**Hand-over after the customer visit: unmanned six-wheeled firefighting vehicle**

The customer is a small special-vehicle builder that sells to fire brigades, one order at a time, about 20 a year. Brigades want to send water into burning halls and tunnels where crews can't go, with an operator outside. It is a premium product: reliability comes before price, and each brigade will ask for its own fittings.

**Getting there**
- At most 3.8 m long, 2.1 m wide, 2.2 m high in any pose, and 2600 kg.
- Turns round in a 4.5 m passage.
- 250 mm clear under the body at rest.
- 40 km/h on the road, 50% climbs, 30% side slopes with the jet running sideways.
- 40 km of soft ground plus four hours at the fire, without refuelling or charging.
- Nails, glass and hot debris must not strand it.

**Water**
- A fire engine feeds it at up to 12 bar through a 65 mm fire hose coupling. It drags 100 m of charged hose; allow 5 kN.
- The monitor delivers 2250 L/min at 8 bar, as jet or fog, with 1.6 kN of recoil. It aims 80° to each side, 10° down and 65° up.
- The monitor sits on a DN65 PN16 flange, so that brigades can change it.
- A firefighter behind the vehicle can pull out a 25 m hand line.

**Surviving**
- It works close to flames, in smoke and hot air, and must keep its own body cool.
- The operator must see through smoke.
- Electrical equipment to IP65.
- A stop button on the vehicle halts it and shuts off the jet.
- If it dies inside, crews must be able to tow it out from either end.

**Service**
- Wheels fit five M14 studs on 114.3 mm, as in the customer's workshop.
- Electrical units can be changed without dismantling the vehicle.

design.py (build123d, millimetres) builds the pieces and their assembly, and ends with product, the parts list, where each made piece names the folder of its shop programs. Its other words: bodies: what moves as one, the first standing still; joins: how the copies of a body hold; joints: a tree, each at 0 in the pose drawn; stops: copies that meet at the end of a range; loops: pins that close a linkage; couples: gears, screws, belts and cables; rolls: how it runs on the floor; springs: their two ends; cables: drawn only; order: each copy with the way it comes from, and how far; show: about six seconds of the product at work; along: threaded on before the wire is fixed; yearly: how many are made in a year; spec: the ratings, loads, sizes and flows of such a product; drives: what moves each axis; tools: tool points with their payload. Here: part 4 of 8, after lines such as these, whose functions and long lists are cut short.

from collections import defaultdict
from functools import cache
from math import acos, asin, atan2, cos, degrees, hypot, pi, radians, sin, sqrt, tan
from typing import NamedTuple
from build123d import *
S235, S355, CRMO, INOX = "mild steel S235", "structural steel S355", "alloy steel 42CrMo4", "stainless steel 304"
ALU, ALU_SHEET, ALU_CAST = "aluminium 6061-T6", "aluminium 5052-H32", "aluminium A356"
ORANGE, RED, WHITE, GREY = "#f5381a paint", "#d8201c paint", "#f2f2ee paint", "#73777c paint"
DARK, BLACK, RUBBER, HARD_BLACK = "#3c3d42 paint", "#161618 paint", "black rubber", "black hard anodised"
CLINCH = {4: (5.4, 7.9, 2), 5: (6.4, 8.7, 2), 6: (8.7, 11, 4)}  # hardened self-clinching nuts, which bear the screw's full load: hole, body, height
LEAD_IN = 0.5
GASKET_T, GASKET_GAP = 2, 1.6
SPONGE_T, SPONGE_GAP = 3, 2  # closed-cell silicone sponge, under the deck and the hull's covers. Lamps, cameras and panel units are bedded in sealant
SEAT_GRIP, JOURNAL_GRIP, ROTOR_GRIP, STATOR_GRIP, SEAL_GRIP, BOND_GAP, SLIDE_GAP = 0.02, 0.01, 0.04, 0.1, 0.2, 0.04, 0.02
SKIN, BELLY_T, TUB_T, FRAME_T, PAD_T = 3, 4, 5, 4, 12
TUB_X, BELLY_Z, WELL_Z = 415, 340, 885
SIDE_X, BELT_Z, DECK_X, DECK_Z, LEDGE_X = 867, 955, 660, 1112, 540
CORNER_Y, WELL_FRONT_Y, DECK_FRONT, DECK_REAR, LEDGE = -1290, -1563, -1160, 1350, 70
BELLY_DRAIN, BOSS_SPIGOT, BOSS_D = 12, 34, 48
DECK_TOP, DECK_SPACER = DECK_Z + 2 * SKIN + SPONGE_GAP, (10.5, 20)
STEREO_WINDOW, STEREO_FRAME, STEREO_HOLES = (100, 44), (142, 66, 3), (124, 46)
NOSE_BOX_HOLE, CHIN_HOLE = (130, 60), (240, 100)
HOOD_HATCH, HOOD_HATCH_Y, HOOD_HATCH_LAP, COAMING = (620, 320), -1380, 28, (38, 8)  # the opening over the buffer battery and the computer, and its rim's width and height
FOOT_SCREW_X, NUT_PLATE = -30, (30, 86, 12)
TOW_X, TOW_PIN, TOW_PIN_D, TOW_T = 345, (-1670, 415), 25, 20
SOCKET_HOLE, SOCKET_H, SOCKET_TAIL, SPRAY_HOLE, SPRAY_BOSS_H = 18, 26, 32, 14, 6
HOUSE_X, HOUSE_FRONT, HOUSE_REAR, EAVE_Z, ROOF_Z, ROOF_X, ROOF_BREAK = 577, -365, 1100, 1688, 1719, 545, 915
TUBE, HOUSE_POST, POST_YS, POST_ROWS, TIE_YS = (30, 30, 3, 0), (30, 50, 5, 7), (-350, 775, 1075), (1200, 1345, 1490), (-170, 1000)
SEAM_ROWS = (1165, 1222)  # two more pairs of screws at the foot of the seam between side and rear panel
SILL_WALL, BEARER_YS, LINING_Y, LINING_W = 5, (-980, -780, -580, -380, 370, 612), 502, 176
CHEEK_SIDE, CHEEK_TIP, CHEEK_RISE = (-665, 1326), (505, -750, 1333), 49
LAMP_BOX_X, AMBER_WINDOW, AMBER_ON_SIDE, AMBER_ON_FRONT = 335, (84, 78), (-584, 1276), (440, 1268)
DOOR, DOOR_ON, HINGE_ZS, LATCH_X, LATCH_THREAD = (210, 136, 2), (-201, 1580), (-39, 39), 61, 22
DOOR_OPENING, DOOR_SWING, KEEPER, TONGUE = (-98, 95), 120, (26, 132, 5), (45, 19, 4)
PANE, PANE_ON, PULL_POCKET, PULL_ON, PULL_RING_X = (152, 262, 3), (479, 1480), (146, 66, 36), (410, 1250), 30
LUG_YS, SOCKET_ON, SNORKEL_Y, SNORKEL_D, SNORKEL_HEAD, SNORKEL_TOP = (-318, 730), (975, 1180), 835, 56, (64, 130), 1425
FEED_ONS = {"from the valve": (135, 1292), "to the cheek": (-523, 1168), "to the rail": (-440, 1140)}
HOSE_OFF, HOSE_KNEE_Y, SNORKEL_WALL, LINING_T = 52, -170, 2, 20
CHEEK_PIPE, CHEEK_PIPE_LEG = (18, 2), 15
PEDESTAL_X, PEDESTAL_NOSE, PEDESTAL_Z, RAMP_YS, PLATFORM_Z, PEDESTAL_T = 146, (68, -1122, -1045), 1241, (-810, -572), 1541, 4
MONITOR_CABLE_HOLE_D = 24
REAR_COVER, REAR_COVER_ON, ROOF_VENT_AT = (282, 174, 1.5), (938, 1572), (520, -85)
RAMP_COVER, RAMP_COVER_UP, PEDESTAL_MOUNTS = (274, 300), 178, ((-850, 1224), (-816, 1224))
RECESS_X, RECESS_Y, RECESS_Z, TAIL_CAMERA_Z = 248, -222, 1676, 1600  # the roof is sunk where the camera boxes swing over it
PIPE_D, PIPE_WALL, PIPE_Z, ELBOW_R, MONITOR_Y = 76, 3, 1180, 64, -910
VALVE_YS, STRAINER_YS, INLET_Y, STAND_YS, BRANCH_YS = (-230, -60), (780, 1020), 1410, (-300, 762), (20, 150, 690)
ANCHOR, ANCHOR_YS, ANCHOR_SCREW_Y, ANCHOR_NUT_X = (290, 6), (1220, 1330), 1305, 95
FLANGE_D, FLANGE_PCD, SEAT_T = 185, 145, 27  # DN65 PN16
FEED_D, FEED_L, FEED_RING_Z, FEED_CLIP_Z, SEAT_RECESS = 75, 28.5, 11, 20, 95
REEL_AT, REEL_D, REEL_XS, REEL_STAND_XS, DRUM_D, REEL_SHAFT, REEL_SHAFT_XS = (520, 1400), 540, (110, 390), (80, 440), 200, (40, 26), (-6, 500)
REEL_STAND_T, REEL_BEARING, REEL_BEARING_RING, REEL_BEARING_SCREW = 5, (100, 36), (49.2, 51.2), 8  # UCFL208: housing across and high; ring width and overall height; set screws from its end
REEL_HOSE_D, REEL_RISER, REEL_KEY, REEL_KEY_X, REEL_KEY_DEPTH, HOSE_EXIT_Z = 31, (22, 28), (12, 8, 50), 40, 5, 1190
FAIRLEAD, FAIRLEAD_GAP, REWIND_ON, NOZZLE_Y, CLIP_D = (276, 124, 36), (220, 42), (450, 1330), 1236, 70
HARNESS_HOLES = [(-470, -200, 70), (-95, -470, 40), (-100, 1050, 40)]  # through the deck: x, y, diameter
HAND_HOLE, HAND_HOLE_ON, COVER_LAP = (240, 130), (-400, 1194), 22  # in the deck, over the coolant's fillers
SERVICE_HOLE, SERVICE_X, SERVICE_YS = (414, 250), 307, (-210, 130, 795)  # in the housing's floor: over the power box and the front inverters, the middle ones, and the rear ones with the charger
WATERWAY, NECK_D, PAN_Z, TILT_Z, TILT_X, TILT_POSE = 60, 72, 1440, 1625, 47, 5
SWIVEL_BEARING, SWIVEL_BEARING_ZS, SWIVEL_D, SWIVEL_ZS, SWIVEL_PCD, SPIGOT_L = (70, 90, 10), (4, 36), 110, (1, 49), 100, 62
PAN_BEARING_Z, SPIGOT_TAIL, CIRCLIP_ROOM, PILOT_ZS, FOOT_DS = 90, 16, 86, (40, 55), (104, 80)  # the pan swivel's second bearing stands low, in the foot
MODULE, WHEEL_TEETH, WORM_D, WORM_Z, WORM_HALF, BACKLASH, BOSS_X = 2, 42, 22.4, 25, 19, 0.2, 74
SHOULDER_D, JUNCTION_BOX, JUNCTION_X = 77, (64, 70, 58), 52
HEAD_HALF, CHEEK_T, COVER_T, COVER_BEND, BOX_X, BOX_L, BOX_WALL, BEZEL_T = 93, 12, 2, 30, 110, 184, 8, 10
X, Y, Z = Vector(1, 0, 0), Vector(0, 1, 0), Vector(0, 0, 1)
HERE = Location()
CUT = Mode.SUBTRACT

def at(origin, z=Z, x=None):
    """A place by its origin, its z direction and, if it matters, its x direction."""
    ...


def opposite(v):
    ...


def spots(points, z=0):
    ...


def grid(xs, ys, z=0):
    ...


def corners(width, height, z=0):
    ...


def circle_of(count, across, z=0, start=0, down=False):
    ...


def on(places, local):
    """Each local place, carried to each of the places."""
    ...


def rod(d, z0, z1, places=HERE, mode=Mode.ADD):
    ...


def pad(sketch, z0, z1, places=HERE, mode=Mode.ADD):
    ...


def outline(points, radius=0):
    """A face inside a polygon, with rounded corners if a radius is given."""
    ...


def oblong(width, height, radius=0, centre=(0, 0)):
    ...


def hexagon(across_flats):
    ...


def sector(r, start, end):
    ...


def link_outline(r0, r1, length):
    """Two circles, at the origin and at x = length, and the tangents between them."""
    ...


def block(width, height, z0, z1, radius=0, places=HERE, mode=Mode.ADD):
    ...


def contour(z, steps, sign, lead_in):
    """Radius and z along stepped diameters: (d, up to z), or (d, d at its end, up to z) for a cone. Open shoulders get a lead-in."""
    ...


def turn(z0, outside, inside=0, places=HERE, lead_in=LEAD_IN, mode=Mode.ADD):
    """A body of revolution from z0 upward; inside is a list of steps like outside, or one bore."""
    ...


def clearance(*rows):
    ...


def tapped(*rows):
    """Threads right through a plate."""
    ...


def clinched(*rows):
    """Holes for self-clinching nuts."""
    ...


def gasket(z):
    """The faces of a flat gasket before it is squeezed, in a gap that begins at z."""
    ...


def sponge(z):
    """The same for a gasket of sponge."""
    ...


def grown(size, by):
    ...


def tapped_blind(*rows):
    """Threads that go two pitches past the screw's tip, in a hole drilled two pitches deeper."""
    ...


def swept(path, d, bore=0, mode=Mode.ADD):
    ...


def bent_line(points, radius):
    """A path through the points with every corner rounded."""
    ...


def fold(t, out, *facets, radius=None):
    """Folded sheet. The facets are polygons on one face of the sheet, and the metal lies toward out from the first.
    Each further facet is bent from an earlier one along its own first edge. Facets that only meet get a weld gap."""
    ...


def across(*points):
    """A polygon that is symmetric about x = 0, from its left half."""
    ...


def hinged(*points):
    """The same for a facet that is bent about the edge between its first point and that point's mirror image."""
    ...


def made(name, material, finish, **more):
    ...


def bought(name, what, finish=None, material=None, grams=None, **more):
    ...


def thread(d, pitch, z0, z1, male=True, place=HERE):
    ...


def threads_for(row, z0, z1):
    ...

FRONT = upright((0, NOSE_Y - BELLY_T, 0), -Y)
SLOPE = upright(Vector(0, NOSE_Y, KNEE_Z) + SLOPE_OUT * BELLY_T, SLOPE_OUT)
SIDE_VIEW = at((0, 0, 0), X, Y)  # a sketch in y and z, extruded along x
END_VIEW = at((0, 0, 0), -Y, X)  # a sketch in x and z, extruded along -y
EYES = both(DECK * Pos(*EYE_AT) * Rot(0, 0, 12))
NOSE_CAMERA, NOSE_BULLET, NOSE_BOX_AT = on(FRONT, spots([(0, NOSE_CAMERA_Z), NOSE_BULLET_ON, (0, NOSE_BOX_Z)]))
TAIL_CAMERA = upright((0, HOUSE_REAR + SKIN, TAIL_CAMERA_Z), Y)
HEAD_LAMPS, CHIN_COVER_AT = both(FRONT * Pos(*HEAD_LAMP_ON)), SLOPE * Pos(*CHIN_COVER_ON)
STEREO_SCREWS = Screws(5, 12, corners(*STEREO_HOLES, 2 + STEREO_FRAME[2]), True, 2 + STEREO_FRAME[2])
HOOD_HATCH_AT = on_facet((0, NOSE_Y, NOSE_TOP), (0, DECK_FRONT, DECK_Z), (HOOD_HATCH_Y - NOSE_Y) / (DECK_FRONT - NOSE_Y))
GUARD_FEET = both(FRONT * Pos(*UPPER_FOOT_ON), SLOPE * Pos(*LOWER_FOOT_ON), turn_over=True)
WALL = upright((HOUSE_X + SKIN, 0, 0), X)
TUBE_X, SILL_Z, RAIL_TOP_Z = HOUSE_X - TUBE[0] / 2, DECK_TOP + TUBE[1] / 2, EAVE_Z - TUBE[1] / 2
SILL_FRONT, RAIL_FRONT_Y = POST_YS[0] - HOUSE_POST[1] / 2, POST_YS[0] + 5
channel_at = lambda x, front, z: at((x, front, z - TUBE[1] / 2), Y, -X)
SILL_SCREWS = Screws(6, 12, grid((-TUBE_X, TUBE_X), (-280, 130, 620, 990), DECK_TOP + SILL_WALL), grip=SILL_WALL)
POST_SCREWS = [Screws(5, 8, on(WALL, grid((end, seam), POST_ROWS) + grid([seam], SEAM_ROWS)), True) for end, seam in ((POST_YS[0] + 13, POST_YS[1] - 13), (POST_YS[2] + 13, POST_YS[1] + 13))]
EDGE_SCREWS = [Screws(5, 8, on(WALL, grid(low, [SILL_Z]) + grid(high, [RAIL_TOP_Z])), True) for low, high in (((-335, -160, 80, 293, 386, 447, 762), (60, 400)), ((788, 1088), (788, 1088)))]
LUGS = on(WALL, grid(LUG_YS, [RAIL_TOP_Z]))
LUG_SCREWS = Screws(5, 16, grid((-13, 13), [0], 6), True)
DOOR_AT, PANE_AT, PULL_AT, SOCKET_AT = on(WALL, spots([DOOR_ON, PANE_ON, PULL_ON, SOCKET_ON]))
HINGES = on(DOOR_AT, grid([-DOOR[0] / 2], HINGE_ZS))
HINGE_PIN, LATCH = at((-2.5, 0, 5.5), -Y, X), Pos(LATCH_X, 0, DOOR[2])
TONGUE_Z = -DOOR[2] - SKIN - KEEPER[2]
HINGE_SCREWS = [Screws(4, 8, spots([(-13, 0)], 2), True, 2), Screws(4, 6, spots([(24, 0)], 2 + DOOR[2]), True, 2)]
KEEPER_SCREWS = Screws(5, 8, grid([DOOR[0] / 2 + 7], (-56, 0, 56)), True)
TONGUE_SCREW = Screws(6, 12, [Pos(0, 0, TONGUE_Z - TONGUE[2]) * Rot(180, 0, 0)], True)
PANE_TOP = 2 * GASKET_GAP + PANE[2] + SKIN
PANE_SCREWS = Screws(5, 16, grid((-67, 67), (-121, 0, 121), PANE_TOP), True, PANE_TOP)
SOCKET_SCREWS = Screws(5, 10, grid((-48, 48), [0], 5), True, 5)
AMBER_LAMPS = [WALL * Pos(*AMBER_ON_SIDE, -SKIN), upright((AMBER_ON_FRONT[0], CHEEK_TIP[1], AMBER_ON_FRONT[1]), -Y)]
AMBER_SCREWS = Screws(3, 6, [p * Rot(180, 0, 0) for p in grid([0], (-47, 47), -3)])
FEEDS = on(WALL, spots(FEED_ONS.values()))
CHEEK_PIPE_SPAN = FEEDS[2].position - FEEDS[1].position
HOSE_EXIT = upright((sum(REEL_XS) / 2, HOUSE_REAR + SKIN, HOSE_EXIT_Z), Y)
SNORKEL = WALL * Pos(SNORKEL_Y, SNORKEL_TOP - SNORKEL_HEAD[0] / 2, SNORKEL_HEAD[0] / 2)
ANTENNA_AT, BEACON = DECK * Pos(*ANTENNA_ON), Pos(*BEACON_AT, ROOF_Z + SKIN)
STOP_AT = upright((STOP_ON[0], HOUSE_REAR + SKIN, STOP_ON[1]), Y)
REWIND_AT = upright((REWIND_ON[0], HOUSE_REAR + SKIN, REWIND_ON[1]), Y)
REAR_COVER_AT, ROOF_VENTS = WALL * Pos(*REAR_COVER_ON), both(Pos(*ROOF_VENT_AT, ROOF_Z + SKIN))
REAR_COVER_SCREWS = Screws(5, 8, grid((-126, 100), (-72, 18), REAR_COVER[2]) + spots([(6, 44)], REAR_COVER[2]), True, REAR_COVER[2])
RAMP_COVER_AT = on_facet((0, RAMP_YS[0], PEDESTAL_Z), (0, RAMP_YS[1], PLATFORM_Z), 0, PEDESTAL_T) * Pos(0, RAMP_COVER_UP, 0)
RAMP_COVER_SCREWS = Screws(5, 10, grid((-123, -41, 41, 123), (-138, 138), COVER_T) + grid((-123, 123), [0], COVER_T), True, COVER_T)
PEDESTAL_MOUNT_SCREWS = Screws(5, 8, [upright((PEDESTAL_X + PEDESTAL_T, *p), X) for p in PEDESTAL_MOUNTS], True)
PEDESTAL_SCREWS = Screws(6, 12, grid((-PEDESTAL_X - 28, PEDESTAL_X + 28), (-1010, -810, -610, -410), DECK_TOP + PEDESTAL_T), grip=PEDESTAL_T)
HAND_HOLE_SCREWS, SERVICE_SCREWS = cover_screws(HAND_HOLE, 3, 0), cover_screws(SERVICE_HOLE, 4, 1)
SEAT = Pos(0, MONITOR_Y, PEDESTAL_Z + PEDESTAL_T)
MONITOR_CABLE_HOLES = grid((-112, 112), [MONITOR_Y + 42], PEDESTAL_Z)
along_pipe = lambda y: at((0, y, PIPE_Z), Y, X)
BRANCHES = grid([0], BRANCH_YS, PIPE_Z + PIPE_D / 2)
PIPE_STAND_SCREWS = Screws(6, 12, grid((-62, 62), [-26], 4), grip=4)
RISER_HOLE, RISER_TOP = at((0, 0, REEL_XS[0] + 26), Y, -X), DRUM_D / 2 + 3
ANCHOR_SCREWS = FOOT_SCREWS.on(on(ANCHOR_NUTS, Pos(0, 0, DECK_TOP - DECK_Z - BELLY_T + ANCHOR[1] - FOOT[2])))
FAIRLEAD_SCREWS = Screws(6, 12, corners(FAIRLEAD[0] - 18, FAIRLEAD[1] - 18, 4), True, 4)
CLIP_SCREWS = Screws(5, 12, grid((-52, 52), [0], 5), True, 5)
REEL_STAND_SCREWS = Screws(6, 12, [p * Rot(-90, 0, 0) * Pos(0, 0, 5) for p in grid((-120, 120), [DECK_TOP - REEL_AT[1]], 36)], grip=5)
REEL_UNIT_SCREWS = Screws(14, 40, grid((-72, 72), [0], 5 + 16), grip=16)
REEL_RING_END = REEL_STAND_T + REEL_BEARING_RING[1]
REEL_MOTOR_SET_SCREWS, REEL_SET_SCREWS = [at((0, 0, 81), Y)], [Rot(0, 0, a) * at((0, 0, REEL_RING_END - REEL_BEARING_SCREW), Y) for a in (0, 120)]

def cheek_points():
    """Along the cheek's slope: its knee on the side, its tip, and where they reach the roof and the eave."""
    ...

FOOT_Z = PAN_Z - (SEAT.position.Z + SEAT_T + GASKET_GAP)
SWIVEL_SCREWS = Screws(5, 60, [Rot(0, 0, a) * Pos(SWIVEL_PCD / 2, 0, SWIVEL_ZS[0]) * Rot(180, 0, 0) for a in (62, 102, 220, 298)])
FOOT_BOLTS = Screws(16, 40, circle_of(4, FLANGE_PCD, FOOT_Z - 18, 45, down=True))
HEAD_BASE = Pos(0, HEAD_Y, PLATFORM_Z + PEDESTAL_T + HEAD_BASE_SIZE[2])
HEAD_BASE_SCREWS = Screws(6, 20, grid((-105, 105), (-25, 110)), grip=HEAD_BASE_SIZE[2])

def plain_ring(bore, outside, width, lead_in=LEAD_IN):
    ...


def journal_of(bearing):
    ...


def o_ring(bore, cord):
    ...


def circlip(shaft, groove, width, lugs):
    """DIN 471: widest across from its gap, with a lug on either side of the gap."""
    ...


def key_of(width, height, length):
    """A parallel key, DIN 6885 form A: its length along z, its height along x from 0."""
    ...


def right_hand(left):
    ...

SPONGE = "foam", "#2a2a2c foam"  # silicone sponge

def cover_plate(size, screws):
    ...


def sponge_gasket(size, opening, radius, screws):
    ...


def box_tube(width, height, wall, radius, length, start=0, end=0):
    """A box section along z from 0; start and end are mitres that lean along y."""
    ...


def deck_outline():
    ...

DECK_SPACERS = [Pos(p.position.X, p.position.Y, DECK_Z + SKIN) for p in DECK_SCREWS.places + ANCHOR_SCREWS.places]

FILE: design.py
@made("Deck gasket", *SPONGE)
def make_deck_gasket():
    """A washer lies in it at every screw, so that the deck bears on steel and the sponge keeps its squeeze"""
    faces = sponge(DECK_Z + SKIN)
    with BuildPart() as part:
        pad(deck_outline(), *faces)
        pad(oblong(2 * LEDGE_X, DECK_REAR - DECK_FRONT - 2 * LEDGE, 5, (0, (DECK_FRONT + DECK_REAR) / 2)), *faces, mode=CUT)
        for d, places in ((DECK_SPACER[1], DECK_SPACERS), (CLINCH[6][1] + 5, SILL_SCREWS.places), (BOSS_SPIGOT + 0.4, EYES), (30, [ANTENNA_AT])):
            rod(d, *faces, spots((p.position.X, p.position.Y) for p in places), CUT)
    return part.part


@bought("Washer M10", "ISO7089 M10", "stainless steel")
def make_washer_m10():
    return plain_ring(*DECK_SPACER, SPONGE_GAP, 0)


@made("Deck cover", S235, ORANGE)
def make_deck_cover():
    return cover_plate(grown(HAND_HOLE, COVER_LAP), HAND_HOLE_SCREWS)


@made("Deck cover gasket", *SPONGE)
def make_deck_cover_gasket():
    return sponge_gasket(grown(HAND_HOLE, COVER_LAP), HAND_HOLE, 25, HAND_HOLE_SCREWS)


@made("Service cover", S235, ORANGE)
def make_service_cover():
    """Reached with a side panel off. The power box, an inverter or the charger passes its opening"""
    return cover_plate(grown(SERVICE_HOLE, COVER_LAP), SERVICE_SCREWS)


@made("Service gasket", *SPONGE)
def make_service_gasket():
    return sponge_gasket(grown(SERVICE_HOLE, COVER_LAP), SERVICE_HOLE, 12, SERVICE_SCREWS)


@made("Deck bearer", S235, ORANGE)
def make_deck_bearer():
    """Under the pedestal and the reel"""
    return box_tube(*TUBE, 2 * LEDGE_X - 10)


def grommet(d, t=SKIN):
    with BuildPart() as part:
        turn(-t - 2, [(d + 3, -t), (d, 0), (d + 10, 3)], d - 8, lead_in=0)
    return part.part


@bought("Large grommet", "rubber grommet for a 70 hole", RUBBER, "rubber EPDM")
def make_large_grommet():
    return grommet(HARNESS_HOLES[0][2])


@bought("Small grommet", "rubber grommet for a 40 hole", RUBBER, "rubber EPDM")
def make_small_grommet():
    return grommet(HARNESS_HOLES[1][2])


@made("Deck lining", "felt", "#c9c9c4 felt")  # the linings are aerogel blanket
def make_deck_lining():
    return blanket((2 * LEDGE_X - 40, LINING_W))


def blanket(size, *openings):
    """Hangs under z = 0. openings: size and places."""
    with BuildPart() as part:
        block(*size, -LINING_T, 0, 20)
        for opening, places in openings:
            block(*opening, -LINING_T, 0, 10, places, CUT)
    return part.part


@made("Front deck lining", "felt", "#c9c9c4 felt")
def make_front_deck_lining():
    """Round the two middle service openings"""
    width, length = grown(SERVICE_HOLE, COVER_LAP)
    return blanket((2 * LEDGE_X - 40, length + 70), ((width, length), grid((-SERVICE_X, SERVICE_X), [0])))


@made("Cover lining", "felt", "#c9c9c4 felt")
def make_cover_lining():
    return blanket(grown(SERVICE_HOLE, -4))


NOSE_LINING_AT, CHIN_LINING_AT, HOOD_LINING_AT = FRONT * Pos(0, 805, -BELLY_T), SLOPE * Pos(0, -210, -BELLY_T), HOOD_HATCH_AT * Pos(0, -50, -SKIN)


def seen_from(place, *others):
    """Where the others stand on the plane of a place."""
    return spots((q.X, q.Y) for q in ((place.inverse() * p).position for p in others))


@made("Nose lining", "felt", "#c9c9c4 felt")
def make_nose_lining():
    """Shields the computer and the buffer battery from the face that looks at the fire"""
    here = lambda *places: seen_from(NOSE_LINING_AT, *places)
    return blanket((2 * TUB_X - 20, 220), (grown(STEREO_WINDOW, 3), here(NOSE_CAMERA)), ((44, 44), here(NOSE_BULLET)), (NOSE_BOX_HOLE, here(NOSE_BOX_AT)),
                   (grown(NUT_PLATE, 6), here(*on(GUARD_FEET[::2], Pos(FOOT_SCREW_X, 0, 0)))))


@made("Chin lining", "felt", "#c9c9c4 felt")
def make_chin_lining():
    return blanket((2 * TOW_X - 80, 370), (CHIN_HOLE, seen_from(CHIN_LINING_AT, CHIN_COVER_AT)))


@made("Hood lining", "felt", "#c9c9c4 felt")
def make_hood_lining():
    return blanket((2 * LEDGE_X, 520), (HOOD_HATCH, seen_from(HOOD_LINING_AT, HOOD_HATCH_AT)))


@made("Hatch lining", "felt", "#c9c9c4 felt")
def make_hatch_lining():
    return blanket(grown(HOOD_HATCH, -4))


def side_channel(front, z):
    """Open upward; both flanges are tapped, so that it serves on either side."""
    width, height = TUBE[:2]
    with BuildPart() as part:
        block(width, height, 0, HOUSE_REAR - front, places=Pos(0, height / 2, 0))
        block(width - 2 * SILL_WALL, height, 0, HOUSE_REAR - front, places=Pos(0, height / 2 + SILL_WALL, 0), mode=CUT)
        heads = [p for row in (*EDGE_SCREWS, LUG_SCREWS.on(LUGS)) for p in row.places if abs(p.position.Z - z) < 1]
        rod(5, -width, width, [at((0, height / 2, p.position.Y - front), X) for p in heads], CUT)
    return part.part


@made("Housing sill", S235, BLACK)
def make_housing_sill():
    with BuildPart() as part:
        add(side_channel(SILL_FRONT, SILL_Z))
        clearance(SILL_SCREWS.within(channel_at(TUBE_X, SILL_FRONT, SILL_Z)))
    return part.part


@made("Housing rail", S235, BLACK)
def make_housing_rail():
    return side_channel(RAIL_FRONT_Y, RAIL_TOP_Z)


@made("Housing post", S235, BLACK)
def make_housing_post():
    foot = DECK_TOP + TUBE[1]
    with BuildPart() as part:
        add(box_tube(*HOUSE_POST, EAVE_Z - TUBE[1] - foot))
        rod(5, 0, TUBE[0], on(SIDE_VIEW, grid((-13, 13), [z - foot for z in POST_ROWS + SEAM_ROWS])), CUT)
    return part.part


@made("Housing tie", S235, BLACK)
def make_housing_tie():
    return box_tube(*TUBE, 2 * (HOUSE_X - TUBE[0]))


def notched_wall(half, y):
    """An end wall, with a notch for the water line."""
    pad(outline(across((60, DECK_TOP + 130), (110, DECK_TOP + 80), (110, DECK_TOP), *half)), 0, SKIN, Pos(0, y, 0) * END_VIEW)


@made("Front wall", S235, DARK)
def make_front_wall():
    x = HOUSE_X - TUBE[0]
    with BuildPart() as part:
        notched_wall([(x, DECK_TOP), (x, ROOF_Z - 12), (x - 12, ROOF_Z)], HOUSE_FRONT)
        block(2 * RECESS_X, 20, RECESS_Z, ROOF_Z, places=Pos(0, HOUSE_FRONT, 0), mode=CUT)
        rod(24, -10, 10, [at((s * x, HOUSE_FRONT, 1280), Y) for s in (1, -1) for x in (AMBER_ON_FRONT[0], CHEEK_TIP[0] + 20)], CUT)
    return part.part


@made("Rear wall", S235, ORANGE)
def make_rear_wall():
    with BuildPart() as part:
        notched_wall([(HOUSE_X, DECK_TOP), (HOUSE_X, EAVE_Z)], HOUSE_REAR + SKIN)
        block(FAIRLEAD_GAP[0] + 24, FAIRLEAD_GAP[1] + 24, -SKIN, 0, 8, HOSE_EXIT, CUT)
        block(*STEREO_WINDOW, -SKIN, 0, 4, TAIL_CAMERA, CUT)
        rod(22.5, -SKIN, 0, [STOP_AT, REWIND_AT], CUT)
        clinched(FAIRLEAD_SCREWS.on(HOSE_EXIT), STEREO_SCREWS.on(TAIL_CAMERA))
    return part.part


@made("Roof", S235, ORANGE)
def make_roof():
    _, _, tip, shoulder, eave = cheek_points()
    crest, end = Vector(ROOF_X, ROOF_BREAK, ROOF_Z), Vector(HOUSE_X, HOUSE_REAR, EAVE_Z)
    bevel = [shoulder, crest, end, eave]
    with BuildPart() as part:
        fold(SKIN, Z, across((tip.X - SKIN, HOUSE_FRONT - SKIN, ROOF_Z), tip - X * SKIN, tip, shoulder, crest), bevel, [opposite(p) for p in bevel], hinged(crest, end))
        block(2 * RECESS_X, 2 * (RECESS_Y - HOUSE_FRONT + 10), 0, SKIN, 4, Pos(0, HOUSE_FRONT - 10, ROOF_Z), CUT)
        rod(16.5, -SKIN, 0, [BEACON, *ROOF_VENTS], CUT)
    return part.part


@made("Roof recess", S235, DARK)
def make_roof_recess():
    """Open to the front, so that it drains"""
    floor = across((RECESS_X, HOUSE_FRONT, RECESS_Z), (RECESS_X, RECESS_Y, RECESS_Z))
    top = lambda p: Vector(p.X, p.Y, ROOF_Z)
    with BuildPart() as part:
        fold(SKIN, -Z, floor, *([a, b, top(b), top(a)] for a, b in zip(floor, floor[1:])))
    return part.part


@bought("Roof vent", "breather M16x1", "stainless steel", INOX, 30, threads=[thread(16, 1, 0, -10)])
def make_roof_vent():
    with BuildPart() as part:
        pad(hexagon(20), 0, 6)
        turn(-10, [(16, 0), (12, 14), (22, 20)])
        rod(7, -10, 14, mode=CUT)
        rod(4, -7, 7, at((0, 0, 10), X), CUT)
    return part.part


@made("Roof lining", "felt", "#c9c9c4 felt")
def make_roof_lining():
    with BuildPart() as part:
        block(2 * ROOF_X - 90, ROOF_BREAK - RECESS_Y - 20, -LINING_T, 0, 20, Pos(0, (ROOF_BREAK + RECESS_Y) / 2, ROOF_Z))
    return part.part


@made("Left cheek", S235, ORANGE)
def make_left_cheek():
    knee, tip, top, shoulder, eave = cheek_points()
    foot, seam = Vector(HOUSE_X, knee.Y, DECK_TOP), POST_YS[0] - 0.5
    side = [foot, knee, knee + (eave - knee) * ((seam - knee.Y) / (eave.Y - knee.Y)), (HOUSE_X, seam, DECK_TOP)]
    relief = lambda toward: knee + (toward - knee).normalized() * 4 * SKIN  # where the two bends meet
    with BuildPart() as part:
        fold(SKIN, X, side, [foot, relief(foot), relief(tip), tip, (tip.X, tip.Y, DECK_TOP)], [relief(eave), side[2], shoulder, top, tip, relief(tip)])
        block(*AMBER_WINDOW, 0, SKIN, 3, AMBER_LAMPS[0], CUT)
        rod(SOCKET_HOLE, -SKIN, 0, FEEDS[1:], CUT)
        tapped(AMBER_SCREWS.on(AMBER_LAMPS[0]))
    return part.part


@made("Right cheek", S235, ORANGE)
def make_right_cheek():
    return right_hand(make_left_cheek())


@made("Cheek pipe", INOX, WHITE)
def make_cheek_pipe():
    """Links the cheek's two sockets"""
    (d, wall), r, z = CHEEK_PIPE, CHEEK_PIPE_SPAN.length / 2, -CHEEK_PIPE_LEG
    with BuildPart() as part:
        swept(Wire([Edge.make_line((-r, 0, 0), (-r, 0, z)), Edge.make_three_point_arc((-r, 0, z), (0, 0, z - r), (r, 0, z)), Edge.make_line((r, 0, z), (r, 0, 0))]), d, d - 2 * wall)
    return part.part


@made("Cheek liner", S235, DARK)
def make_cheek_liner():
    _, tip, top, *_ = cheek_points()
    with BuildPart() as part:
        pad(outline([(tip.Y, DECK_TOP), (HOUSE_FRONT - SKIN, DECK_TOP), (HOUSE_FRONT - SKIN, ROOF_Z), (top.Y, top.Z), (tip.Y, tip.Z)]), tip.X - SKIN, tip.X, SIDE_VIEW)
    return part.part


@made("Left lamp box", S235, DARK)
def make_left_lamp_box():
    (x, y, z), back = CHEEK_TIP, HOUSE_FRONT - SKIN
    low, high, far = Vector(LAMP_BOX_X, y, DECK_TOP), Vector(LAMP_BOX_X, y, z), Vector(LAMP_BOX_X, back - 1, z + 90)
    outer = lambda p: Vector(x - SKIN, p.Y, p.Z)
    with BuildPart() as part:
        fold(SKIN, -Y, [low, high, outer(high), outer(low)], [low, high, far, (LAMP_BOX_X, far.Y, DECK_TOP)], [high, outer(high), outer(far), far])
        block(*AMBER_WINDOW, 0, SKIN, 3, AMBER_LAMPS[1], CUT)
        tapped(AMBER_SCREWS.on(AMBER_LAMPS[1]))
    return part.part


@made("Right lamp box", S235, DARK)
def make_right_lamp_box():
    return right_hand(make_left_lamp_box())


@bought("Amber lamp", "four-LED amber fog lamp 24 V 12 W, IP67", "#e0b020 plastic", "PC", 240)
def make_amber_lamp():
    with BuildPart() as part:
        block(AMBER_WINDOW[0] + 6, 106, -3, 0, 6)
        block(AMBER_WINDOW[0] - 2, AMBER_WINDOW[1] - 2, -30, -3, 5)
        block(AMBER_WINDOW[0] - 8, AMBER_WINDOW[1] - 8, -10, 0, 4, mode=CUT)
        turn(-10, [(32, -5), (32, 20, -1)], 0, corners(35, 34))
        clearance(AMBER_SCREWS)
    return part.part


@made("Side panel", S235, ORANGE)
def make_side_panel():
    with BuildPart() as part:
        pad(oblong(POST_YS[1] - POST_YS[0] - 2, EAVE_Z - DECK_TOP - 2, 2, (sum(POST_YS[:2]) / 2, (EAVE_Z + DECK_TOP) / 2)), -SKIN, 0, WALL)
        pad(oblong(DOOR_OPENING[1] - DOOR_OPENING[0], DOOR[1] - 24, 8, (sum(DOOR_OPENING) / 2, 0)), -SKIN, 0, DOOR_AT, CUT)
        block(PANE[0] - 36, PANE[1] - 40, -SKIN, 0, 12, PANE_AT, CUT)
        block(*PULL_POCKET[:2], -SKIN, 0, 3, PULL_AT, CUT)
        rod(SOCKET_HOLE, -SKIN, 0, FEEDS[0], CUT)
        clearance(POST_SCREWS[0], EDGE_SCREWS[0], LUG_SCREWS.on(LUGS), KEEPER_SCREWS.on(DOOR_AT))
        clinched(HINGE_SCREWS[0].on(HINGES), PANE_SCREWS.on(PANE_AT))
    return part.part


@made("Side lining", "felt", "#c9c9c4 felt")
def make_side_lining():
    with BuildPart() as part:
        pad(outline([(-300, 1160), (310, 1160), (310, 1310), (385, 1310), (385, 1645), (-70, 1645), (-70, 1500), (-300, 1500)], 10), -SKIN - LINING_T, -SKIN, WALL)
        rod(50, -30, 0, FEEDS[0], CUT)
    return part.part


@made("Rear panel", S235, ORANGE)
def make_rear_panel():
    with BuildPart() as part:
        pad(oblong(HOUSE_REAR + SKIN - POST_YS[1] - 1, EAVE_Z - DECK_TOP - 2, 2, ((HOUSE_REAR + SKIN + POST_YS[1] + 1) / 2, (EAVE_Z + DECK_TOP) / 2)), -SKIN, 0, WALL)
        block(72, 34, -SKIN, 0, 4, SOCKET_AT, CUT)
        rod(25, -40, 0, SNORKEL, CUT)
        clearance(POST_SCREWS[1], EDGE_SCREWS[1])
        block(190, 84, -SKIN, 0, 12, REAR_COVER_AT * Pos(-13, -20), CUT)
        clinched(SOCKET_SCREWS.on(SOCKET_AT), REAR_COVER_SCREWS.on(REAR_COVER_AT))
    return part.part


@made("Rear cover", S235, ORANGE)
def make_rear_cover():
    """Over a hand hole to the reel."""
    with BuildPart() as part:
        block(*REAR_COVER[:2], 0, REAR_COVER[2], 3)
        clearance(REAR_COVER_SCREWS)
    return part.part


@made("Door", S235, ORANGE)
def make_door():
    with BuildPart() as part:
        block(*DOOR[:2], 0, DOOR[2], 3)
        rod(LATCH_THREAD + 0.5, -DOOR[2], 0, LATCH, CUT)
        clinched(HINGE_SCREWS[1].on(HINGES).within(DOOR_AT))
    return part.part


@made("Door keeper", S235, ORANGE)
def make_door_keeper():
    """Behind the panel, where the latch's tongue bears"""
    with BuildPart() as part:
        block(*KEEPER[:2], -SKIN - KEEPER[2], -SKIN, 3, Pos(DOOR_OPENING[1] + KEEPER[0] / 2, 0, 0))
        tapped(KEEPER_SCREWS)
    return part.part


HINGE_UNIT = f"offset strap hinge 56 x 32, with a stop at {DOOR_SWING} degrees"

@bought("Hinge leaf", HINGE_UNIT, "stainless steel", INOX, 20)
def make_hinge_leaf():
    with BuildPart() as part:
        pad(outline([(-21, -16), (-2.5, -16), (-2.5, -8), (-7, -8), (-7, 8), (-2.5, 8), (-2.5, 16), (-21, 16)]), 0, 2)
        turn(-16, [(8, -8), (4, 8), (8, 16)], 0, HINGE_PIN, 0)
        for z in (-16, 8):
            block(9, 3.5, z, z + 8, places=HINGE_PIN * Rot(0, 0, DOOR_SWING) * Pos(4.5, 0.25, 0))
        clearance(HINGE_SCREWS[0])
    return part.part


@bought("Hinge strap", HINGE_UNIT, "stainless steel", INOX, 15)
def make_hinge_strap():
    with BuildPart() as part:
        pad(outline([(-2.5, -7.9), (2, -7.9), (2, -16), (34, -7), (34, 7), (2, 16), (2, 7.9), (-2.5, 7.9)]), DOOR[2], DOOR[2] + 2)
        rod(8, -7.9, 7.9, HINGE_PIN)
        rod(4.1, -8, 8, HINGE_PIN, CUT)
        clearance(HINGE_SCREWS[1])
    return part.part


LATCH_UNIT = "flush quarter-turn latch M22x1.5, with a detent at each end"


@bought("Latch body", LATCH_UNIT, "chrome", "zinc", 85, threads=[thread(LATCH_THREAD, 1.5, 0, TONGUE_Z + 0.1)])
def make_latch_body():
    with BuildPart() as part:
        turn(TONGUE_Z + 0.1, [(LATCH_THREAD, 0), (56, 2), (56, 48, 5)], [(14.1, 1), (26, 34, 5)], lead_in=0)
        pad(sector(9.6, -15, 105), -3, 1, mode=CUT)
    return part.part


@bought("Latch wing", LATCH_UNIT, "chrome", "zinc", 25, threads=threads_for(TONGUE_SCREW, -0.1, -14))
def make_latch_wing():
    with BuildPart() as part:
        turn(TONGUE_Z, [(14, 1.05), (25, 2.5)], lead_in=0)
        pad(sector(9.5, -15, 15), -2.9, 1.05)
        block(6, 24, 2.5, 7, 2)
        block(8, 8, TONGUE_Z - TONGUE[2] + 0.1, TONGUE_Z)
        rod(6, -14, 0, TONGUE_SCREW.places, CUT)
    return part.part


@bought("Latch tongue", "flat cam 45 long, for a quarter-turn latch", "zinc steel", "steel C45")
def make_latch_tongue():
    length, width, t = TONGUE
    with BuildPart() as part:
        pad(oblong(length + width / 2, width, 8, ((length - width / 2) / 2, 0)), TONGUE_Z - t, TONGUE_Z)
        chamfer(part.faces().sort_by(Axis.Z)[-1].edges(), 1.5)
        block(8.1, 8.1, TONGUE_Z - t, TONGUE_Z, mode=CUT)
    return part.part


@bought("Window pane", "tinted heat-resistant glass 152 x 262 x 3, drilled", "#30262a plastic", "glass")
def make_window_pane():
    with BuildPart() as part:
        block(*PANE[:2], GASKET_GAP, GASKET_GAP + PANE[2], 8)
        clearance(PANE_SCREWS)
    return part.part


def window_border(z0, z1):
    with BuildPart() as part:
        block(*PANE[:2], z0, z1, 8)
        block(PANE[0] - 34, PANE[1] - 34, z0, z1, 14, mode=CUT)
        clearance(PANE_SCREWS)
    return part.part


@made("Window frame", S235, ORANGE)
def make_window_frame():
    return window_border(PANE_TOP - SKIN, PANE_TOP)


@made("Window gasket", "rubber EPDM", RUBBER)
def make_window_gasket():
    return window_border(*gasket(0))


@made("Pull pocket", S235, "#5a1410 paint")
def make_pull_pocket():
    x, y, depth = PULL_POCKET[0] / 2, PULL_POCKET[1] / 2, -PULL_POCKET[2]
    floor = [(-x, -y, depth), (x, -y, depth), (x, y, depth), (-x, y, depth)]
    with BuildPart() as part:
        fold(SKIN, -Z, floor, *([a, b, (*b[:2], 0), (*a[:2], 0)] for a, b in zip(floor, floor[1:] + floor[:1])))
        rod(10.5, depth - SKIN, depth, Pos(PULL_RING_X, 0, 0), CUT)
    return part.part


@bought("Pull ring", "ring handle on a stud M10x1", "stainless steel", INOX, 80, threads=[thread(10, 1, 0, -8)])
def make_pull_ring():
    with BuildPart() as part:
        turn(-8, [(10, 0), (18, 30), (8, 62)])
        with Locations(at((0, 0, 80), X)):
            Torus(20, 3)
    return part.part


@made("Housing lug", S355, ORANGE)
def make_housing_lug():
    with BuildPart() as part:
        pad(link_outline(24, 20, 38), 0, 6, Rot(0, 0, 90))
        rod(24, 0, 6, Pos(0, 38, 0), CUT)
        clearance(LUG_SCREWS)
    return part.part


@bought("Service socket", "twin panel socket, IP67: for charging on the left, for service and 24 V jump leads on the right", "black plastic", "PA6-GF30", 130)
def make_service_socket():
    with BuildPart() as part:
        block(112, 46, 0, 5, 5)
        block(70, 32, -30, 0, 4)
        turn(5, [(32, 12), (10, 15)], 0, grid((-19, 19), [0]))
        clearance(SOCKET_SCREWS)
    return part.part


@made("Snorkel head", S235, ORANGE)
def make_snorkel_head():
    """Vents the housing under a hood."""
    size, length = SNORKEL_HEAD
    with BuildPart() as part:
        add(box_tube(size, size, SNORKEL_WALL, 2 * SNORKEL_WALL, length).moved(SIDE_VIEW * Pos(0, 0, -length / 2)))
        rod(25, 0, size, [at((0, 0, 0), -Y), at((0, 0, 0), -Z)], CUT)
    return part.part


@made("Snorkel cap", S235, ORANGE)
def make_snorkel_cap():
    with BuildPart() as part:
        block(SNORKEL_HEAD[0] - 1, SNORKEL_HEAD[0] - 1, 0, 2, 3.5)
    return part.part


@made("Snorkel pipe", S235, ORANGE)
def make_snorkel_pipe():
    return plain_ring(SNORKEL_D - 2 * SNORKEL_WALL, SNORKEL_D, SNORKEL_TOP - SNORKEL_HEAD[0] - DECK_TOP - 8, 0)


@bought("Beacon", "LED beacon 24 V 8 W, stud M16x1", "#d81830 plastic", "PC", 330, threads=[thread(16, 1, 0, -10)])
def make_beacon():
    with BuildPart() as part:
        turn(-10, [(16, 0), (84, 12), (80, 78, 78), (78, 66, 84)])
    return part.part


@bought("Antenna", "dual-band rod antenna, stud M16x1", "black plastic", "PA6-GF30", 520, threads=[thread(16, 1, 0, -10)])
def make_antenna():
    with BuildPart() as part:
        turn(-10, [(16, 0), (48, 16), (48, 36, 30), (36, 524), (36, 24, 532)])
    return part.part


@bought("Stop button", "emergency stop switch M22x1.5, two NC contacts, 24 V 6 A, IP67", "red plastic", "PA6", 60, threads=[thread(22, 1.5, 0, -10)])
def make_stop_button():
    with BuildPart() as part:
        turn(-40, [(20, -10), (22, 0), (32, 5), (22, 16), (44, 25), (44, 30, 31)])
    return part.part


def pedestal_profile():
    return [(PEDESTAL_NOSE[2], PEDESTAL_Z), (RAMP_YS[0], PEDESTAL_Z), (RAMP_YS[1], PLATFORM_Z), (HOUSE_FRONT - SKIN - 1, PLATFORM_Z)]


@made("Left pedestal side", S235, DARK)
def make_left_pedestal_side():
    (toe, _), *_, (heel, _) = top = pedestal_profile()
    x, z = PEDESTAL_X, DECK_TOP
    with BuildPart() as part:
        fold(PEDESTAL_T, X, [(x, heel, z), (x, toe, z), *((x, *p) for p in top)], [(x, heel, z), (x, toe, z), (x + 44, toe, z), (x + 44, heel, z)])
        clearance(PEDESTAL_SCREWS)
        clinched(PEDESTAL_MOUNT_SCREWS)
    return part.part


@made("Right pedestal side", S235, DARK)
def make_right_pedestal_side():
    return right_hand(make_left_pedestal_side())


@made("Pedestal nose", S235, DARK)
def make_pedestal_nose():
    half, y, back = PEDESTAL_NOSE
    bevel = [(half, y, DECK_TOP), (half, y, PEDESTAL_Z), (PEDESTAL_X, back, PEDESTAL_Z), (PEDESTAL_X, back, DECK_TOP)]
    with BuildPart() as part:
        fold(PEDESTAL_T, -Y, across(*bevel[:2]), bevel, [opposite(p) for p in bevel])
    return part.part


@made("Pedestal top", S355, DARK)
def make_pedestal_top():
    toe, knee, brow, heel = (Vector(PEDESTAL_X, *p) for p in pedestal_profile())
    with BuildPart() as part:
        fold(PEDESTAL_T, Z, across((*PEDESTAL_NOSE[:2], PEDESTAL_Z), toe, knee), hinged(knee, brow), hinged(brow, heel))
        rod(PIPE_D + 14, -PEDESTAL_T, 0, SEAT, CUT)
        rod(MONITOR_CABLE_HOLE_D, 0, PEDESTAL_T, MONITOR_CABLE_HOLES, CUT)
        rod(36, -20, 0, HEAD_BASE, CUT)
        block(RAMP_COVER[0] - 70, RAMP_COVER[1] - 70, -PEDESTAL_T, 0, 20, RAMP_COVER_AT, CUT)
        clinched(HEAD_BASE_SCREWS.on(HEAD_BASE), RAMP_COVER_SCREWS.on(RAMP_COVER_AT))
    return part.part


@made("Ramp cover", S235, DARK)
def make_ramp_cover():
    with BuildPart() as part:
        block(*RAMP_COVER, 0, COVER_T, 6)
        clearance(RAMP_COVER_SCREWS)
    return part.part


# ---------------------------------------------------------------- water line and reel


def pipe(length):
    return plain_ring(PIPE_D - 2 * PIPE_WALL, PIPE_D, length, 0)


@made("Monitor seat", INOX, DARK)
def make_monitor_seat():
    with BuildPart() as part:
        turn(0, [(FLANGE_D, SEAT_T)], [(FEED_D + 0.1, FEED_CLIP_Z - 1), (SEAT_RECESS, SEAT_T)], lead_in=1)
        rod(16, 0, SEAT_T, circle_of(4, FLANGE_PCD, 0, 45), CUT)
    return part.part


@made("Feed stub", INOX, "stainless steel")
def make_feed_stub():
    """The pressure pushes it down out of the seat; a circlip holds it."""
    d = FEED_D - 0.1
    with BuildPart() as part:
        turn(0, [(d, FEED_RING_Z - 2), (FEED_D - 4.8, FEED_RING_Z + 2), (d, FEED_CLIP_Z), (FEED_D - 3, FEED_CLIP_Z + 2.65), (d, FEED_L)], [(PIPE_D - 2 * PIPE_WALL, 62, 8), (62, FEED_L)])
    return part.part


@bought("Feed O-ring", "O-ring 70x3, EPDM", RUBBER, "rubber EPDM")
def make_feed_o_ring():
    return o_ring(FEED_D - 4.8, 3)


@bought("Feed circlip", "DIN 471 circlip 75x2.5", "stainless steel", "stainless spring steel 301", flexible=True)
def make_feed_circlip():
    return circlip(FEED_D, FEED_D - 3, 7, 8.4)


@bought("Feed elbow", "butt-weld elbow DN65, short radius", "stainless steel", INOX)
def make_feed_elbow():
    with BuildPart() as part:
        swept(Wire([Edge.make_tangent_arc((0, ELBOW_R, 0), -Y, (0, 0, ELBOW_R))]), PIPE_D, PIPE_D - 2 * PIPE_WALL)
    return part.part


@made("Feed pipe", INOX, "stainless steel")
def make_feed_pipe():
    return pipe(VALVE_YS[0] - MONITOR_Y - ELBOW_R)


@made("Manifold", INOX, "stainless steel")
def make_manifold():
    with BuildPart() as part:
        add(pipe(STRAINER_YS[0] - VALVE_YS[1]))
        rod(SOCKET_HOLE, -10, 1, on(along_pipe(VALVE_YS[1]).inverse(), BRANCHES), CUT)
    return part.part


@made("Inlet pipe", INOX, "stainless steel")
def make_inlet_pipe():
    return pipe(INLET_Y - STRAINER_YS[1])


MAIN_VALVE = "three-piece ball valve DN65 PN16 with weld ends and a geared actuator 24 V 30 W, whose spring shuts it when the supply drops"


@bought("Valve body", MAIN_VALVE, "stainless steel", INOX, 11500)
def make_valve_body():
    half = (VALVE_YS[1] - VALVE_YS[0]) / 2
    with BuildPart() as part:
        turn(-half, [(PIPE_D, -55), (118, -42), (112, 42), (118, 55), (PIPE_D, half)], 0, at((0, 0, 0), Y), 0)
        rod(44, 0, 80)
        block(130, 170, 80, 230, 14)
        turn(-half, [(PIPE_D - 2 * PIPE_WALL, 62, -55), (62, 55), (62, PIPE_D - 2 * PIPE_WALL, half)], 0, at((0, 0, 0), Y), 0, CUT)
        Sphere(50.1, mode=CUT)
        rod(20.2, 0, 110, mode=CUT)
    return part.part


@bought("Valve ball", MAIN_VALVE, "stainless steel", INOX, 1900)
def make_valve_ball():
    with BuildPart() as part:
        Sphere(50)
        rod(20, 0, 108)
        rod(62, -60, 60, at((0, 0, 0), Y), CUT)
    return part.part


@bought("Strainer", "Y-strainer DN65 PN16 with weld ends", "stainless steel", INOX, 5200)
def make_strainer():
    length, leg = STRAINER_YS[1] - STRAINER_YS[0], at((0, 0, 160), (0, -1, -1))
    with BuildPart() as part:
        turn(0, [(PIPE_D, 25), (PIPE_D, 96, 45), (96, length - 45), (96, PIPE_D, length - 25), (PIPE_D, length)], lead_in=0)
        turn(0, [(80, 135), (98, 150), (30, 160)], 0, leg)
        rod(PIPE_D - 2 * PIPE_WALL, 0, length, mode=CUT)
        rod(62, 0, 130, leg, CUT)
    return part.part


@bought("Inlet coupling", "65 mm fire hose coupling, weld end", "stainless steel", INOX, 1500)
def make_inlet_coupling():
    with BuildPart() as part:
        turn(0, [(PIPE_D, 30), (100, 42), (108, 80)], [(PIPE_D - 2 * PIPE_WALL, 45), (88, 80)])
        block(14, 16, 48, 76, 3, circle_of(2, 116))
    return part.part


@made("Pipe stand", INOX, "stainless steel")
def make_pipe_stand():
    with BuildPart() as part:
        fold(4, Y, across((76, 0, 4), (76, 0, 30), (50, 0, 50)), hinged((76, 0, 4), (76, -42, 4)))
        rod(PIPE_D + 0.2, -10, 10, at((0, 0, PIPE_Z - DECK_TOP), Y), CUT)
        clearance(PIPE_STAND_SCREWS)
    return part.part


@made("Inlet anchor", INOX, "stainless steel")
def make_inlet_anchor():
    """Takes the supply hose's drag into the hull, through the deck and the rear hood's ledge."""
    with BuildPart() as part:
        pad(oblong(ANCHOR[0], ANCHOR_YS[1] - ANCHOR_YS[0], 8, (0, sum(ANCHOR_YS) / 2)), DECK_TOP, DECK_TOP + ANCHOR[1])
        clearance(ANCHOR_SCREWS)
    return part.part


@made("Anchor web", INOX, "stainless steel")
def make_anchor_web():
    (front, rear), foot, top = ANCHOR_YS, DECK_TOP + ANCHOR[1], PIPE_Z + 6
    with BuildPart() as part:
        pad(outline([(front + 5, foot), (rear - 5, foot), (rear + 25, top - 20), (rear + 25, top), (front + 25, top)]), 0, ANCHOR[1], SIDE_VIEW)
    return part.part


@bought("Spray valve", "solenoid valve M20x1.5 with two hose outlets, 24 V 12 W", "brass", "brass CW617N", 900, threads=[thread(20, 1.5, 0, -14)])
def make_spray_valve():
    with BuildPart() as part:
        turn(-14, [(20, 0), (46, 56), (18, 62), (42, 104)], [(13, 36), (0, 104)])
        rod(18, -45, 45, at((0, 0, 30), X))
        rod(12, -45, 45, at((0, 0, 30), X), CUT)
    return part.part


@bought("Hose end", "swivel hose end M20x1.5, 19 mm hose", "stainless steel", INOX, 150, threads=[thread(20, 1.5, 0, -14)])
def make_hose_end():
    with BuildPart() as part:
        turn(-14, [(20, 20), (31, 56)])
        pad(hexagon(30), 0, 16)
        rod(13, -14, 56, mode=CUT)
    return part.part


def hose_elbow(reach, d):
    """A swivel stud along z, and an arm along x that ends in the hose's ferrule."""
    arm = at((0, 0, HOSE_OFF - 26), X)
    with BuildPart() as part:
        turn(-14, [(20, 0), (d, HOSE_OFF - 26 + d / 2 - 4), (d, d - 8, HOSE_OFF - 26 + d / 2)])
        turn(0, [(d - 8, reach - 90), (d + 2, reach - 66), (d - 6, reach - 60), (d + 6, reach)], 0, arm, 1)
        pad(hexagon(d + 4), reach - 88, reach - 68, arm)
        rod(13, -14, HOSE_OFF - 20, mode=CUT)
        turn(0, [(13, reach - 30), (d, reach)], 0, arm, 0, CUT)
    return part.part


@bought("Long hose elbow", "swivel hose elbow M20x1.5, long drop", "stainless steel", INOX, 1300, threads=[thread(20, 1.5, 0, -14)])
def make_long_hose_elbow():
    return hose_elbow(270, 40)


@bought("Short hose elbow", "swivel hose elbow M20x1.5, short drop", "stainless steel", INOX, 800, threads=[thread(20, 1.5, 0, -14)])
def make_short_hose_elbow():
    return hose_elbow(140, 40)


@bought("Rail hose elbow", "swivel hose elbow M20x1.5, 19 mm hose", "stainless steel", INOX, 350, threads=[thread(20, 1.5, 0, -14)])
def make_rail_hose_elbow():
    return hose_elbow(140, 26)


def side_hose_points():
    rear, front = (Vector(0, *p) for p in list(FEED_ONS.values())[:2])
    knee = Vector(0, HOSE_KNEE_Y, rear.Z)
    return [front + (knee - front).normalized() * 240, knee, rear - Y * 110]


@bought("Side hose", "fire-sleeved pressure hose 25 mm, 290 long", RUBBER, "rubber EPDM")
def make_side_hose():
    with BuildPart() as part:
        swept(bent_line(side_hose_points(), 520), 40, 25)
    return part.part


@made("Reel stand", S355, BLACK)
def make_reel_stand():
    low = DECK_TOP - REEL_AT[1]
    with BuildPart() as part:
        fold(REEL_STAND_T, Z, across((190, low, 0), (190, low + 40, 0), (100, 50, 0)), hinged((190, low, 0), (190, low, 56)))
        rod(REEL_SHAFT[0] + 8, 0, REEL_STAND_T, mode=CUT)
        clearance(REEL_STAND_SCREWS, REEL_UNIT_SCREWS)
    return part.part


@made("Reel shaft", INOX, "stainless steel", threads=[thread(28, 2, REEL_SHAFT_XS[1], REEL_SHAFT_XS[1] - 20, False)])
def make_reel_shaft():
    with BuildPart() as part:
        turn(REEL_SHAFT_XS[0], [(REEL_SHAFT[0], REEL_SHAFT_XS[1])], [(REEL_SHAFT[1], REEL_SHAFT_XS[1] - 20), (28, REEL_SHAFT_XS[1])], lead_in=0)
        rod(REEL_RISER[0], 0, 30, RISER_HOLE, CUT)
        pad(oblong(REEL_KEY[0], REEL_KEY[2], REEL_KEY[0] / 2 - 0.01), REEL_SHAFT[0] / 2 - REEL_KEY_DEPTH, REEL_SHAFT[0], at((0, 0, REEL_KEY_X), X, Y), CUT)
    return part.part


@bought("Reel key", "DIN 6885 key A 12x8x50", "steel", "steel C45")
def make_reel_key():
    return key_of(*REEL_KEY)


@bought("Hose nozzle", "hand nozzle with shut-off, for 25 mm hose", "black anodised", ALU, 650)
def make_hose_nozzle():
    with BuildPart() as part:
        turn(-70, [(REEL_HOSE_D + 4, -30), (46, 62, -12), (62, 3), (CLIP_D, 40), (CLIP_D, 44, 120), (50, 150)], [(25, 20), (0, 140), (14, 150)], lead_in=1)
    return part.part


@bought("Nozzle clip", "rubber tool clip for 70, on a foot", RUBBER, "rubber EPDM")
def make_nozzle_clip():
    jaws = at((0, 0, HOSE_EXIT_Z - DECK_TOP), Y, Z)
    with BuildPart() as part:
        block(124, 30, 0, 5, 6)
        block(40, 30, 5, HOSE_EXIT_Z - DECK_TOP)
        rod(CLIP_D + 16, -15, 15, jaws)
        rod(CLIP_D - 0.6, -15, 15, jaws, CUT)
        pad(sector(CLIP_D, -62, 62), -15, 15, jaws, CUT)
        clearance(CLIP_SCREWS)
    return part.part


@bought("Fairlead", "four-way roller hose guide, opening 220 x 42", "stainless steel", INOX, 1400)
def make_fairlead():
    (width, height), roller = FAIRLEAD_GAP, 18
    with BuildPart() as part:
        block(*FAIRLEAD[:2], 0, 4, 6)
        block(width + 2 * roller + 6, height + 2 * roller + 6, 4, FAIRLEAD[2], 2)
        block(width + 2 * roller, height + 2 * roller, 4, FAIRLEAD[2], mode=CUT)
        block(width + roller, height + roller, 0, 4, 6, mode=CUT)
        rod(roller - 1, -width / 2 - roller, width / 2 + roller, [at((0, s * (height + roller) / 2, 27), X) for s in (1, -1)])
        rod(roller - 5, -height / 2 - roller, height / 2 + roller, [at((s * (width + roller) / 2, 0, 11.5), Y) for s in (1, -1)])
        clearance(FAIRLEAD_SCREWS)
    return part.part


@bought("Rewind button", "push button M22x1.5, one NO contact, 24 V, IP67", "black plastic", "PA6", 40, threads=[thread(22, 1.5, 0, -10)])
def make_rewind_button():
    with BuildPart() as part:
        turn(-40, [(20, -10), (22, 0), (30, 8), (22, 11)])
    return part.part


@made("Reel riser", INOX, "stainless steel")
def make_reel_riser():
    """z runs from the reel's axis."""
    (spigot_d, d), shaft = REEL_RISER, REEL_SHAFT[0] / 2
    with BuildPart() as part:
        turn(shaft - 5, [(spigot_d - 0.2, shaft), (d - 0.2, RISER_TOP)], [(16, RISER_TOP - 22), (18.5, RISER_TOP - 18), (20, RISER_TOP)])
    return part.part


REEL_ELBOW_R, REEL_ELBOW_REACH = 17, 50


@bought("Reel elbow", "swivel hose elbow M20x1.5, with a ferrule for 25 mm hose", "stainless steel", INOX, 260, threads=[thread(20, 1.5, 0, -14)])
def make_reel_elbow():
    arm = at((0, 0, REEL_ELBOW_R), X)
    with BuildPart() as part:
        turn(-14, [(20, 0), (28, 2 * REEL_ELBOW_R - 2)])
        turn(0, [(22, 18), (REEL_HOSE_D + 2, REEL_ELBOW_REACH)], 0, arm, 1)
        rod(14, -14, REEL_ELBOW_R + 8, mode=CUT)
        rod(15, 0, REEL_ELBOW_REACH, arm, CUT)
    return part.part


@made("Reel drum", INOX, "stainless steel")
def make_reel_drum():
    with BuildPart() as part:
        turn(REEL_XS[0], [(DRUM_D, REEL_XS[1])], DRUM_D - 6, lead_in=0)
        rod(REEL_RISER[1], 0, DRUM_D, RISER_HOLE, CUT)
    return part.part


@made("Reel flange", INOX, "stainless steel")
def make_reel_flange():
    with BuildPart() as part:
        rod(REEL_D, 0, SKIN)
        rod(REEL_SHAFT[0] + 0.3, 0, SKIN, mode=CUT)
        rod(90, 0, SKIN, circle_of(8, 340), CUT)
    return part.part


def reel_unit_flange():
    pad(oblong(176, 44, 21), 5, 21)
    clearance(REEL_UNIT_SCREWS)


def reel_collar(z0, z1, set_screws):
    with BuildPart() as part:
        turn(z0, [(58, z1)], REEL_SHAFT[0] + 0.1)
        rod(8, 0, 30, set_screws, CUT)
    return part.part


@bought("Reel bearing housing", "flange bearing UCFL208", "#2a4a70 paint", "cast iron", 1150)
def make_reel_bearing_housing():
    with BuildPart() as part:
        turn(REEL_STAND_T, [(REEL_BEARING[0], REEL_STAND_T + REEL_BEARING[1])])
        reel_unit_flange()
        rod(58.1, 0, REEL_RING_END, mode=CUT)
    return part.part


@bought("Reel bearing ring", "flange bearing UCFL208", "steel", "bearing steel 100Cr6", 450, threads=[thread(8, 1.25, 20, 29, False, p) for p in REEL_SET_SCREWS])
def make_reel_bearing_ring():
    return reel_collar(REEL_RING_END - REEL_BEARING_RING[0], REEL_RING_END, REEL_SET_SCREWS)


REEL_MOTOR = "hollow-shaft worm gear motor 24 V 500 W, 80 N m, 30 rpm, with its own driver and a clutch: unless it winds, the drum turns freely against a light drag"


@bought("Reel motor", REEL_MOTOR, "#2a4a70 paint", ALU_CAST, 7000)
def make_reel_motor():
    with BuildPart() as part:
        pad(oblong(116, 150, 14, (0, 12)), 5, 72)
        rod(70, 58, 230, at((0, 62, 42), X))
        reel_unit_flange()
        rod(58.1, 0, 80, mode=CUT)
    return part.part


@bought("Reel motor output", REEL_MOTOR, "steel", "steel C45", 850, threads=[thread(8, 1.25, 20, 29, False, p) for p in REEL_MOTOR_SET_SCREWS])
def make_reel_motor_output():
    with BuildPart() as part:
        add(reel_collar(6, 88, REEL_MOTOR_SET_SCREWS))
        block(12, REEL_KEY[0] + 0.05, 6, 88, places=Pos(2.7 - REEL_SHAFT[0] / 2, 0, 0), mode=CUT)
    return part.part


@bought("Set screw M8", "ISO4026 M8x10", "blackened steel")
def make_set_screw_m8():
    with BuildPart() as part:
        turn(-10, [(6, 8, -9), (8, 0)], lead_in=0)
        pad(hexagon(4), -4, 0, mode=CUT)
    return part.part


@bought("Swivel joint stem", "rotary water union M28x2", "stainless steel", INOX, 170, threads=[thread(28, 2, 0, -16)])
def make_swivel_joint_stem():
    with BuildPart() as part:
        turn(-16, [(28, 0), (36, 8), (28, 16), (38, 24), (28, 30)], 19, lead_in=0)
    return part.part


@bought("Swivel joint body", "rotary water union M28x2", "brass", "brass CW617N", 520)
def make_swivel_joint_body():
    with BuildPart() as part:
        turn(9, [(48, 58)], [(28.1, 15.95), (38.1, 24.05), (28.1, 31), (19, 53), (0, 58)])
        rod(24, 18, 50, at((0, 0, 42), -Y))
        rod(17, 0, 50, at((0, 0, 42), -Y), CUT)
    return part.part


# ---------------------------------------------------------------- monitor


PAN_SPIGOT_L = PAN_BEARING_Z + SWIVEL_BEARING[2] + SPIGOT_TAIL
o_ring_z = lambda length: length - 6.35


def spigot_profile(length):
    """Shoulder, bearing seats, circlip groove and O-ring groove of a swivel: radius and z."""
    d, top = journal_of(SWIVEL_BEARING), length - SPIGOT_TAIL
    steps = [(SHOULDER_D, SWIVEL_BEARING_ZS[0]), (d, top), (d - 3, top + 2.65), (d, o_ring_z(length) - 1.65), (d - 4, o_ring_z(length) + 1.65), (d, length)]
    return contour(-3, steps, 1, LEAD_IN)[1:]


def spigot(length, place=HERE):
    add(Solid.revolve(outline([(r, 0, z) for r, z in [(0, -2.5), *spigot_profile(length), (0, length)]]), 360, Axis.Z).moved(place))
    flange_back(SHOULDER_D, -2, -3, place)


def spigot_blank(length, stock, place=HERE):
    """As cast."""
    turn(-2, [(SHOULDER_D, SHOULDER_D - stock, length + 1), (SHOULDER_D - stock, WATERWAY - 2, length + 1 + stock)], 0, place, 0)
    flange_back(SHOULDER_D, -2, -3, place)


def swivel_keyway():
    return oblong(6, 14, 2.99)


def spigot_keyway(place=HERE):
    pad(swivel_keyway(), SWIVEL_BEARING[0] / 2 - 2, 40, place * at((0, 0, WORM_Z), -X, Y), CUT)


def socket_steps(length, end):
    """The bore that closes a swivel: room for the circlip, the seal's bore, the waterway."""
    return [(CIRCLIP_ROOM, length - SPIGOT_TAIL + 4), (SWIVEL_BEARING[0] + 0.1, length + 2), (WATERWAY, end)]


@made("Monitor foot", ALU, DARK)
def make_monitor_foot():
    """Carries the lower pan bearing, 86 from the upper: the jet's 1600 N load them with 5.2 and 3.6 kN. Its flange is DN65 PN16."""
    with BuildPart() as part:
        turn(SWIVEL_ZS[1], [(SWIVEL_D, 70), (FOOT_DS[0], PAN_SPIGOT_L + 4), (FOOT_DS[1], FOOT_Z - 18), (FLANGE_D, FOOT_Z)],
             [(SWIVEL_BEARING[1] + 2 * SLIDE_GAP, PAN_BEARING_Z + SWIVEL_BEARING[2]), *socket_steps(PAN_SPIGOT_L, FOOT_Z)])
        tapped_blind(SWIVEL_SCREWS)
        clearance(FOOT_BOLTS)
    return part.part


@made("Pilot ring", ALU, "aluminium")
def make_pilot_ring():
    """Pressed into the pan housing; it centres the foot."""
    return plain_ring(SWIVEL_BEARING[1] - 8, SWIVEL_BEARING[1] + SLIDE_GAP, PILOT_ZS[1] - PILOT_ZS[0])


@made("Pan spacer", ALU, "aluminium")
def make_pan_spacer():
    return plain_ring(SWIVEL_BEARING[0] + 0.2, SHOULDER_D, PAN_BEARING_Z - SWIVEL_BEARING_ZS[1])
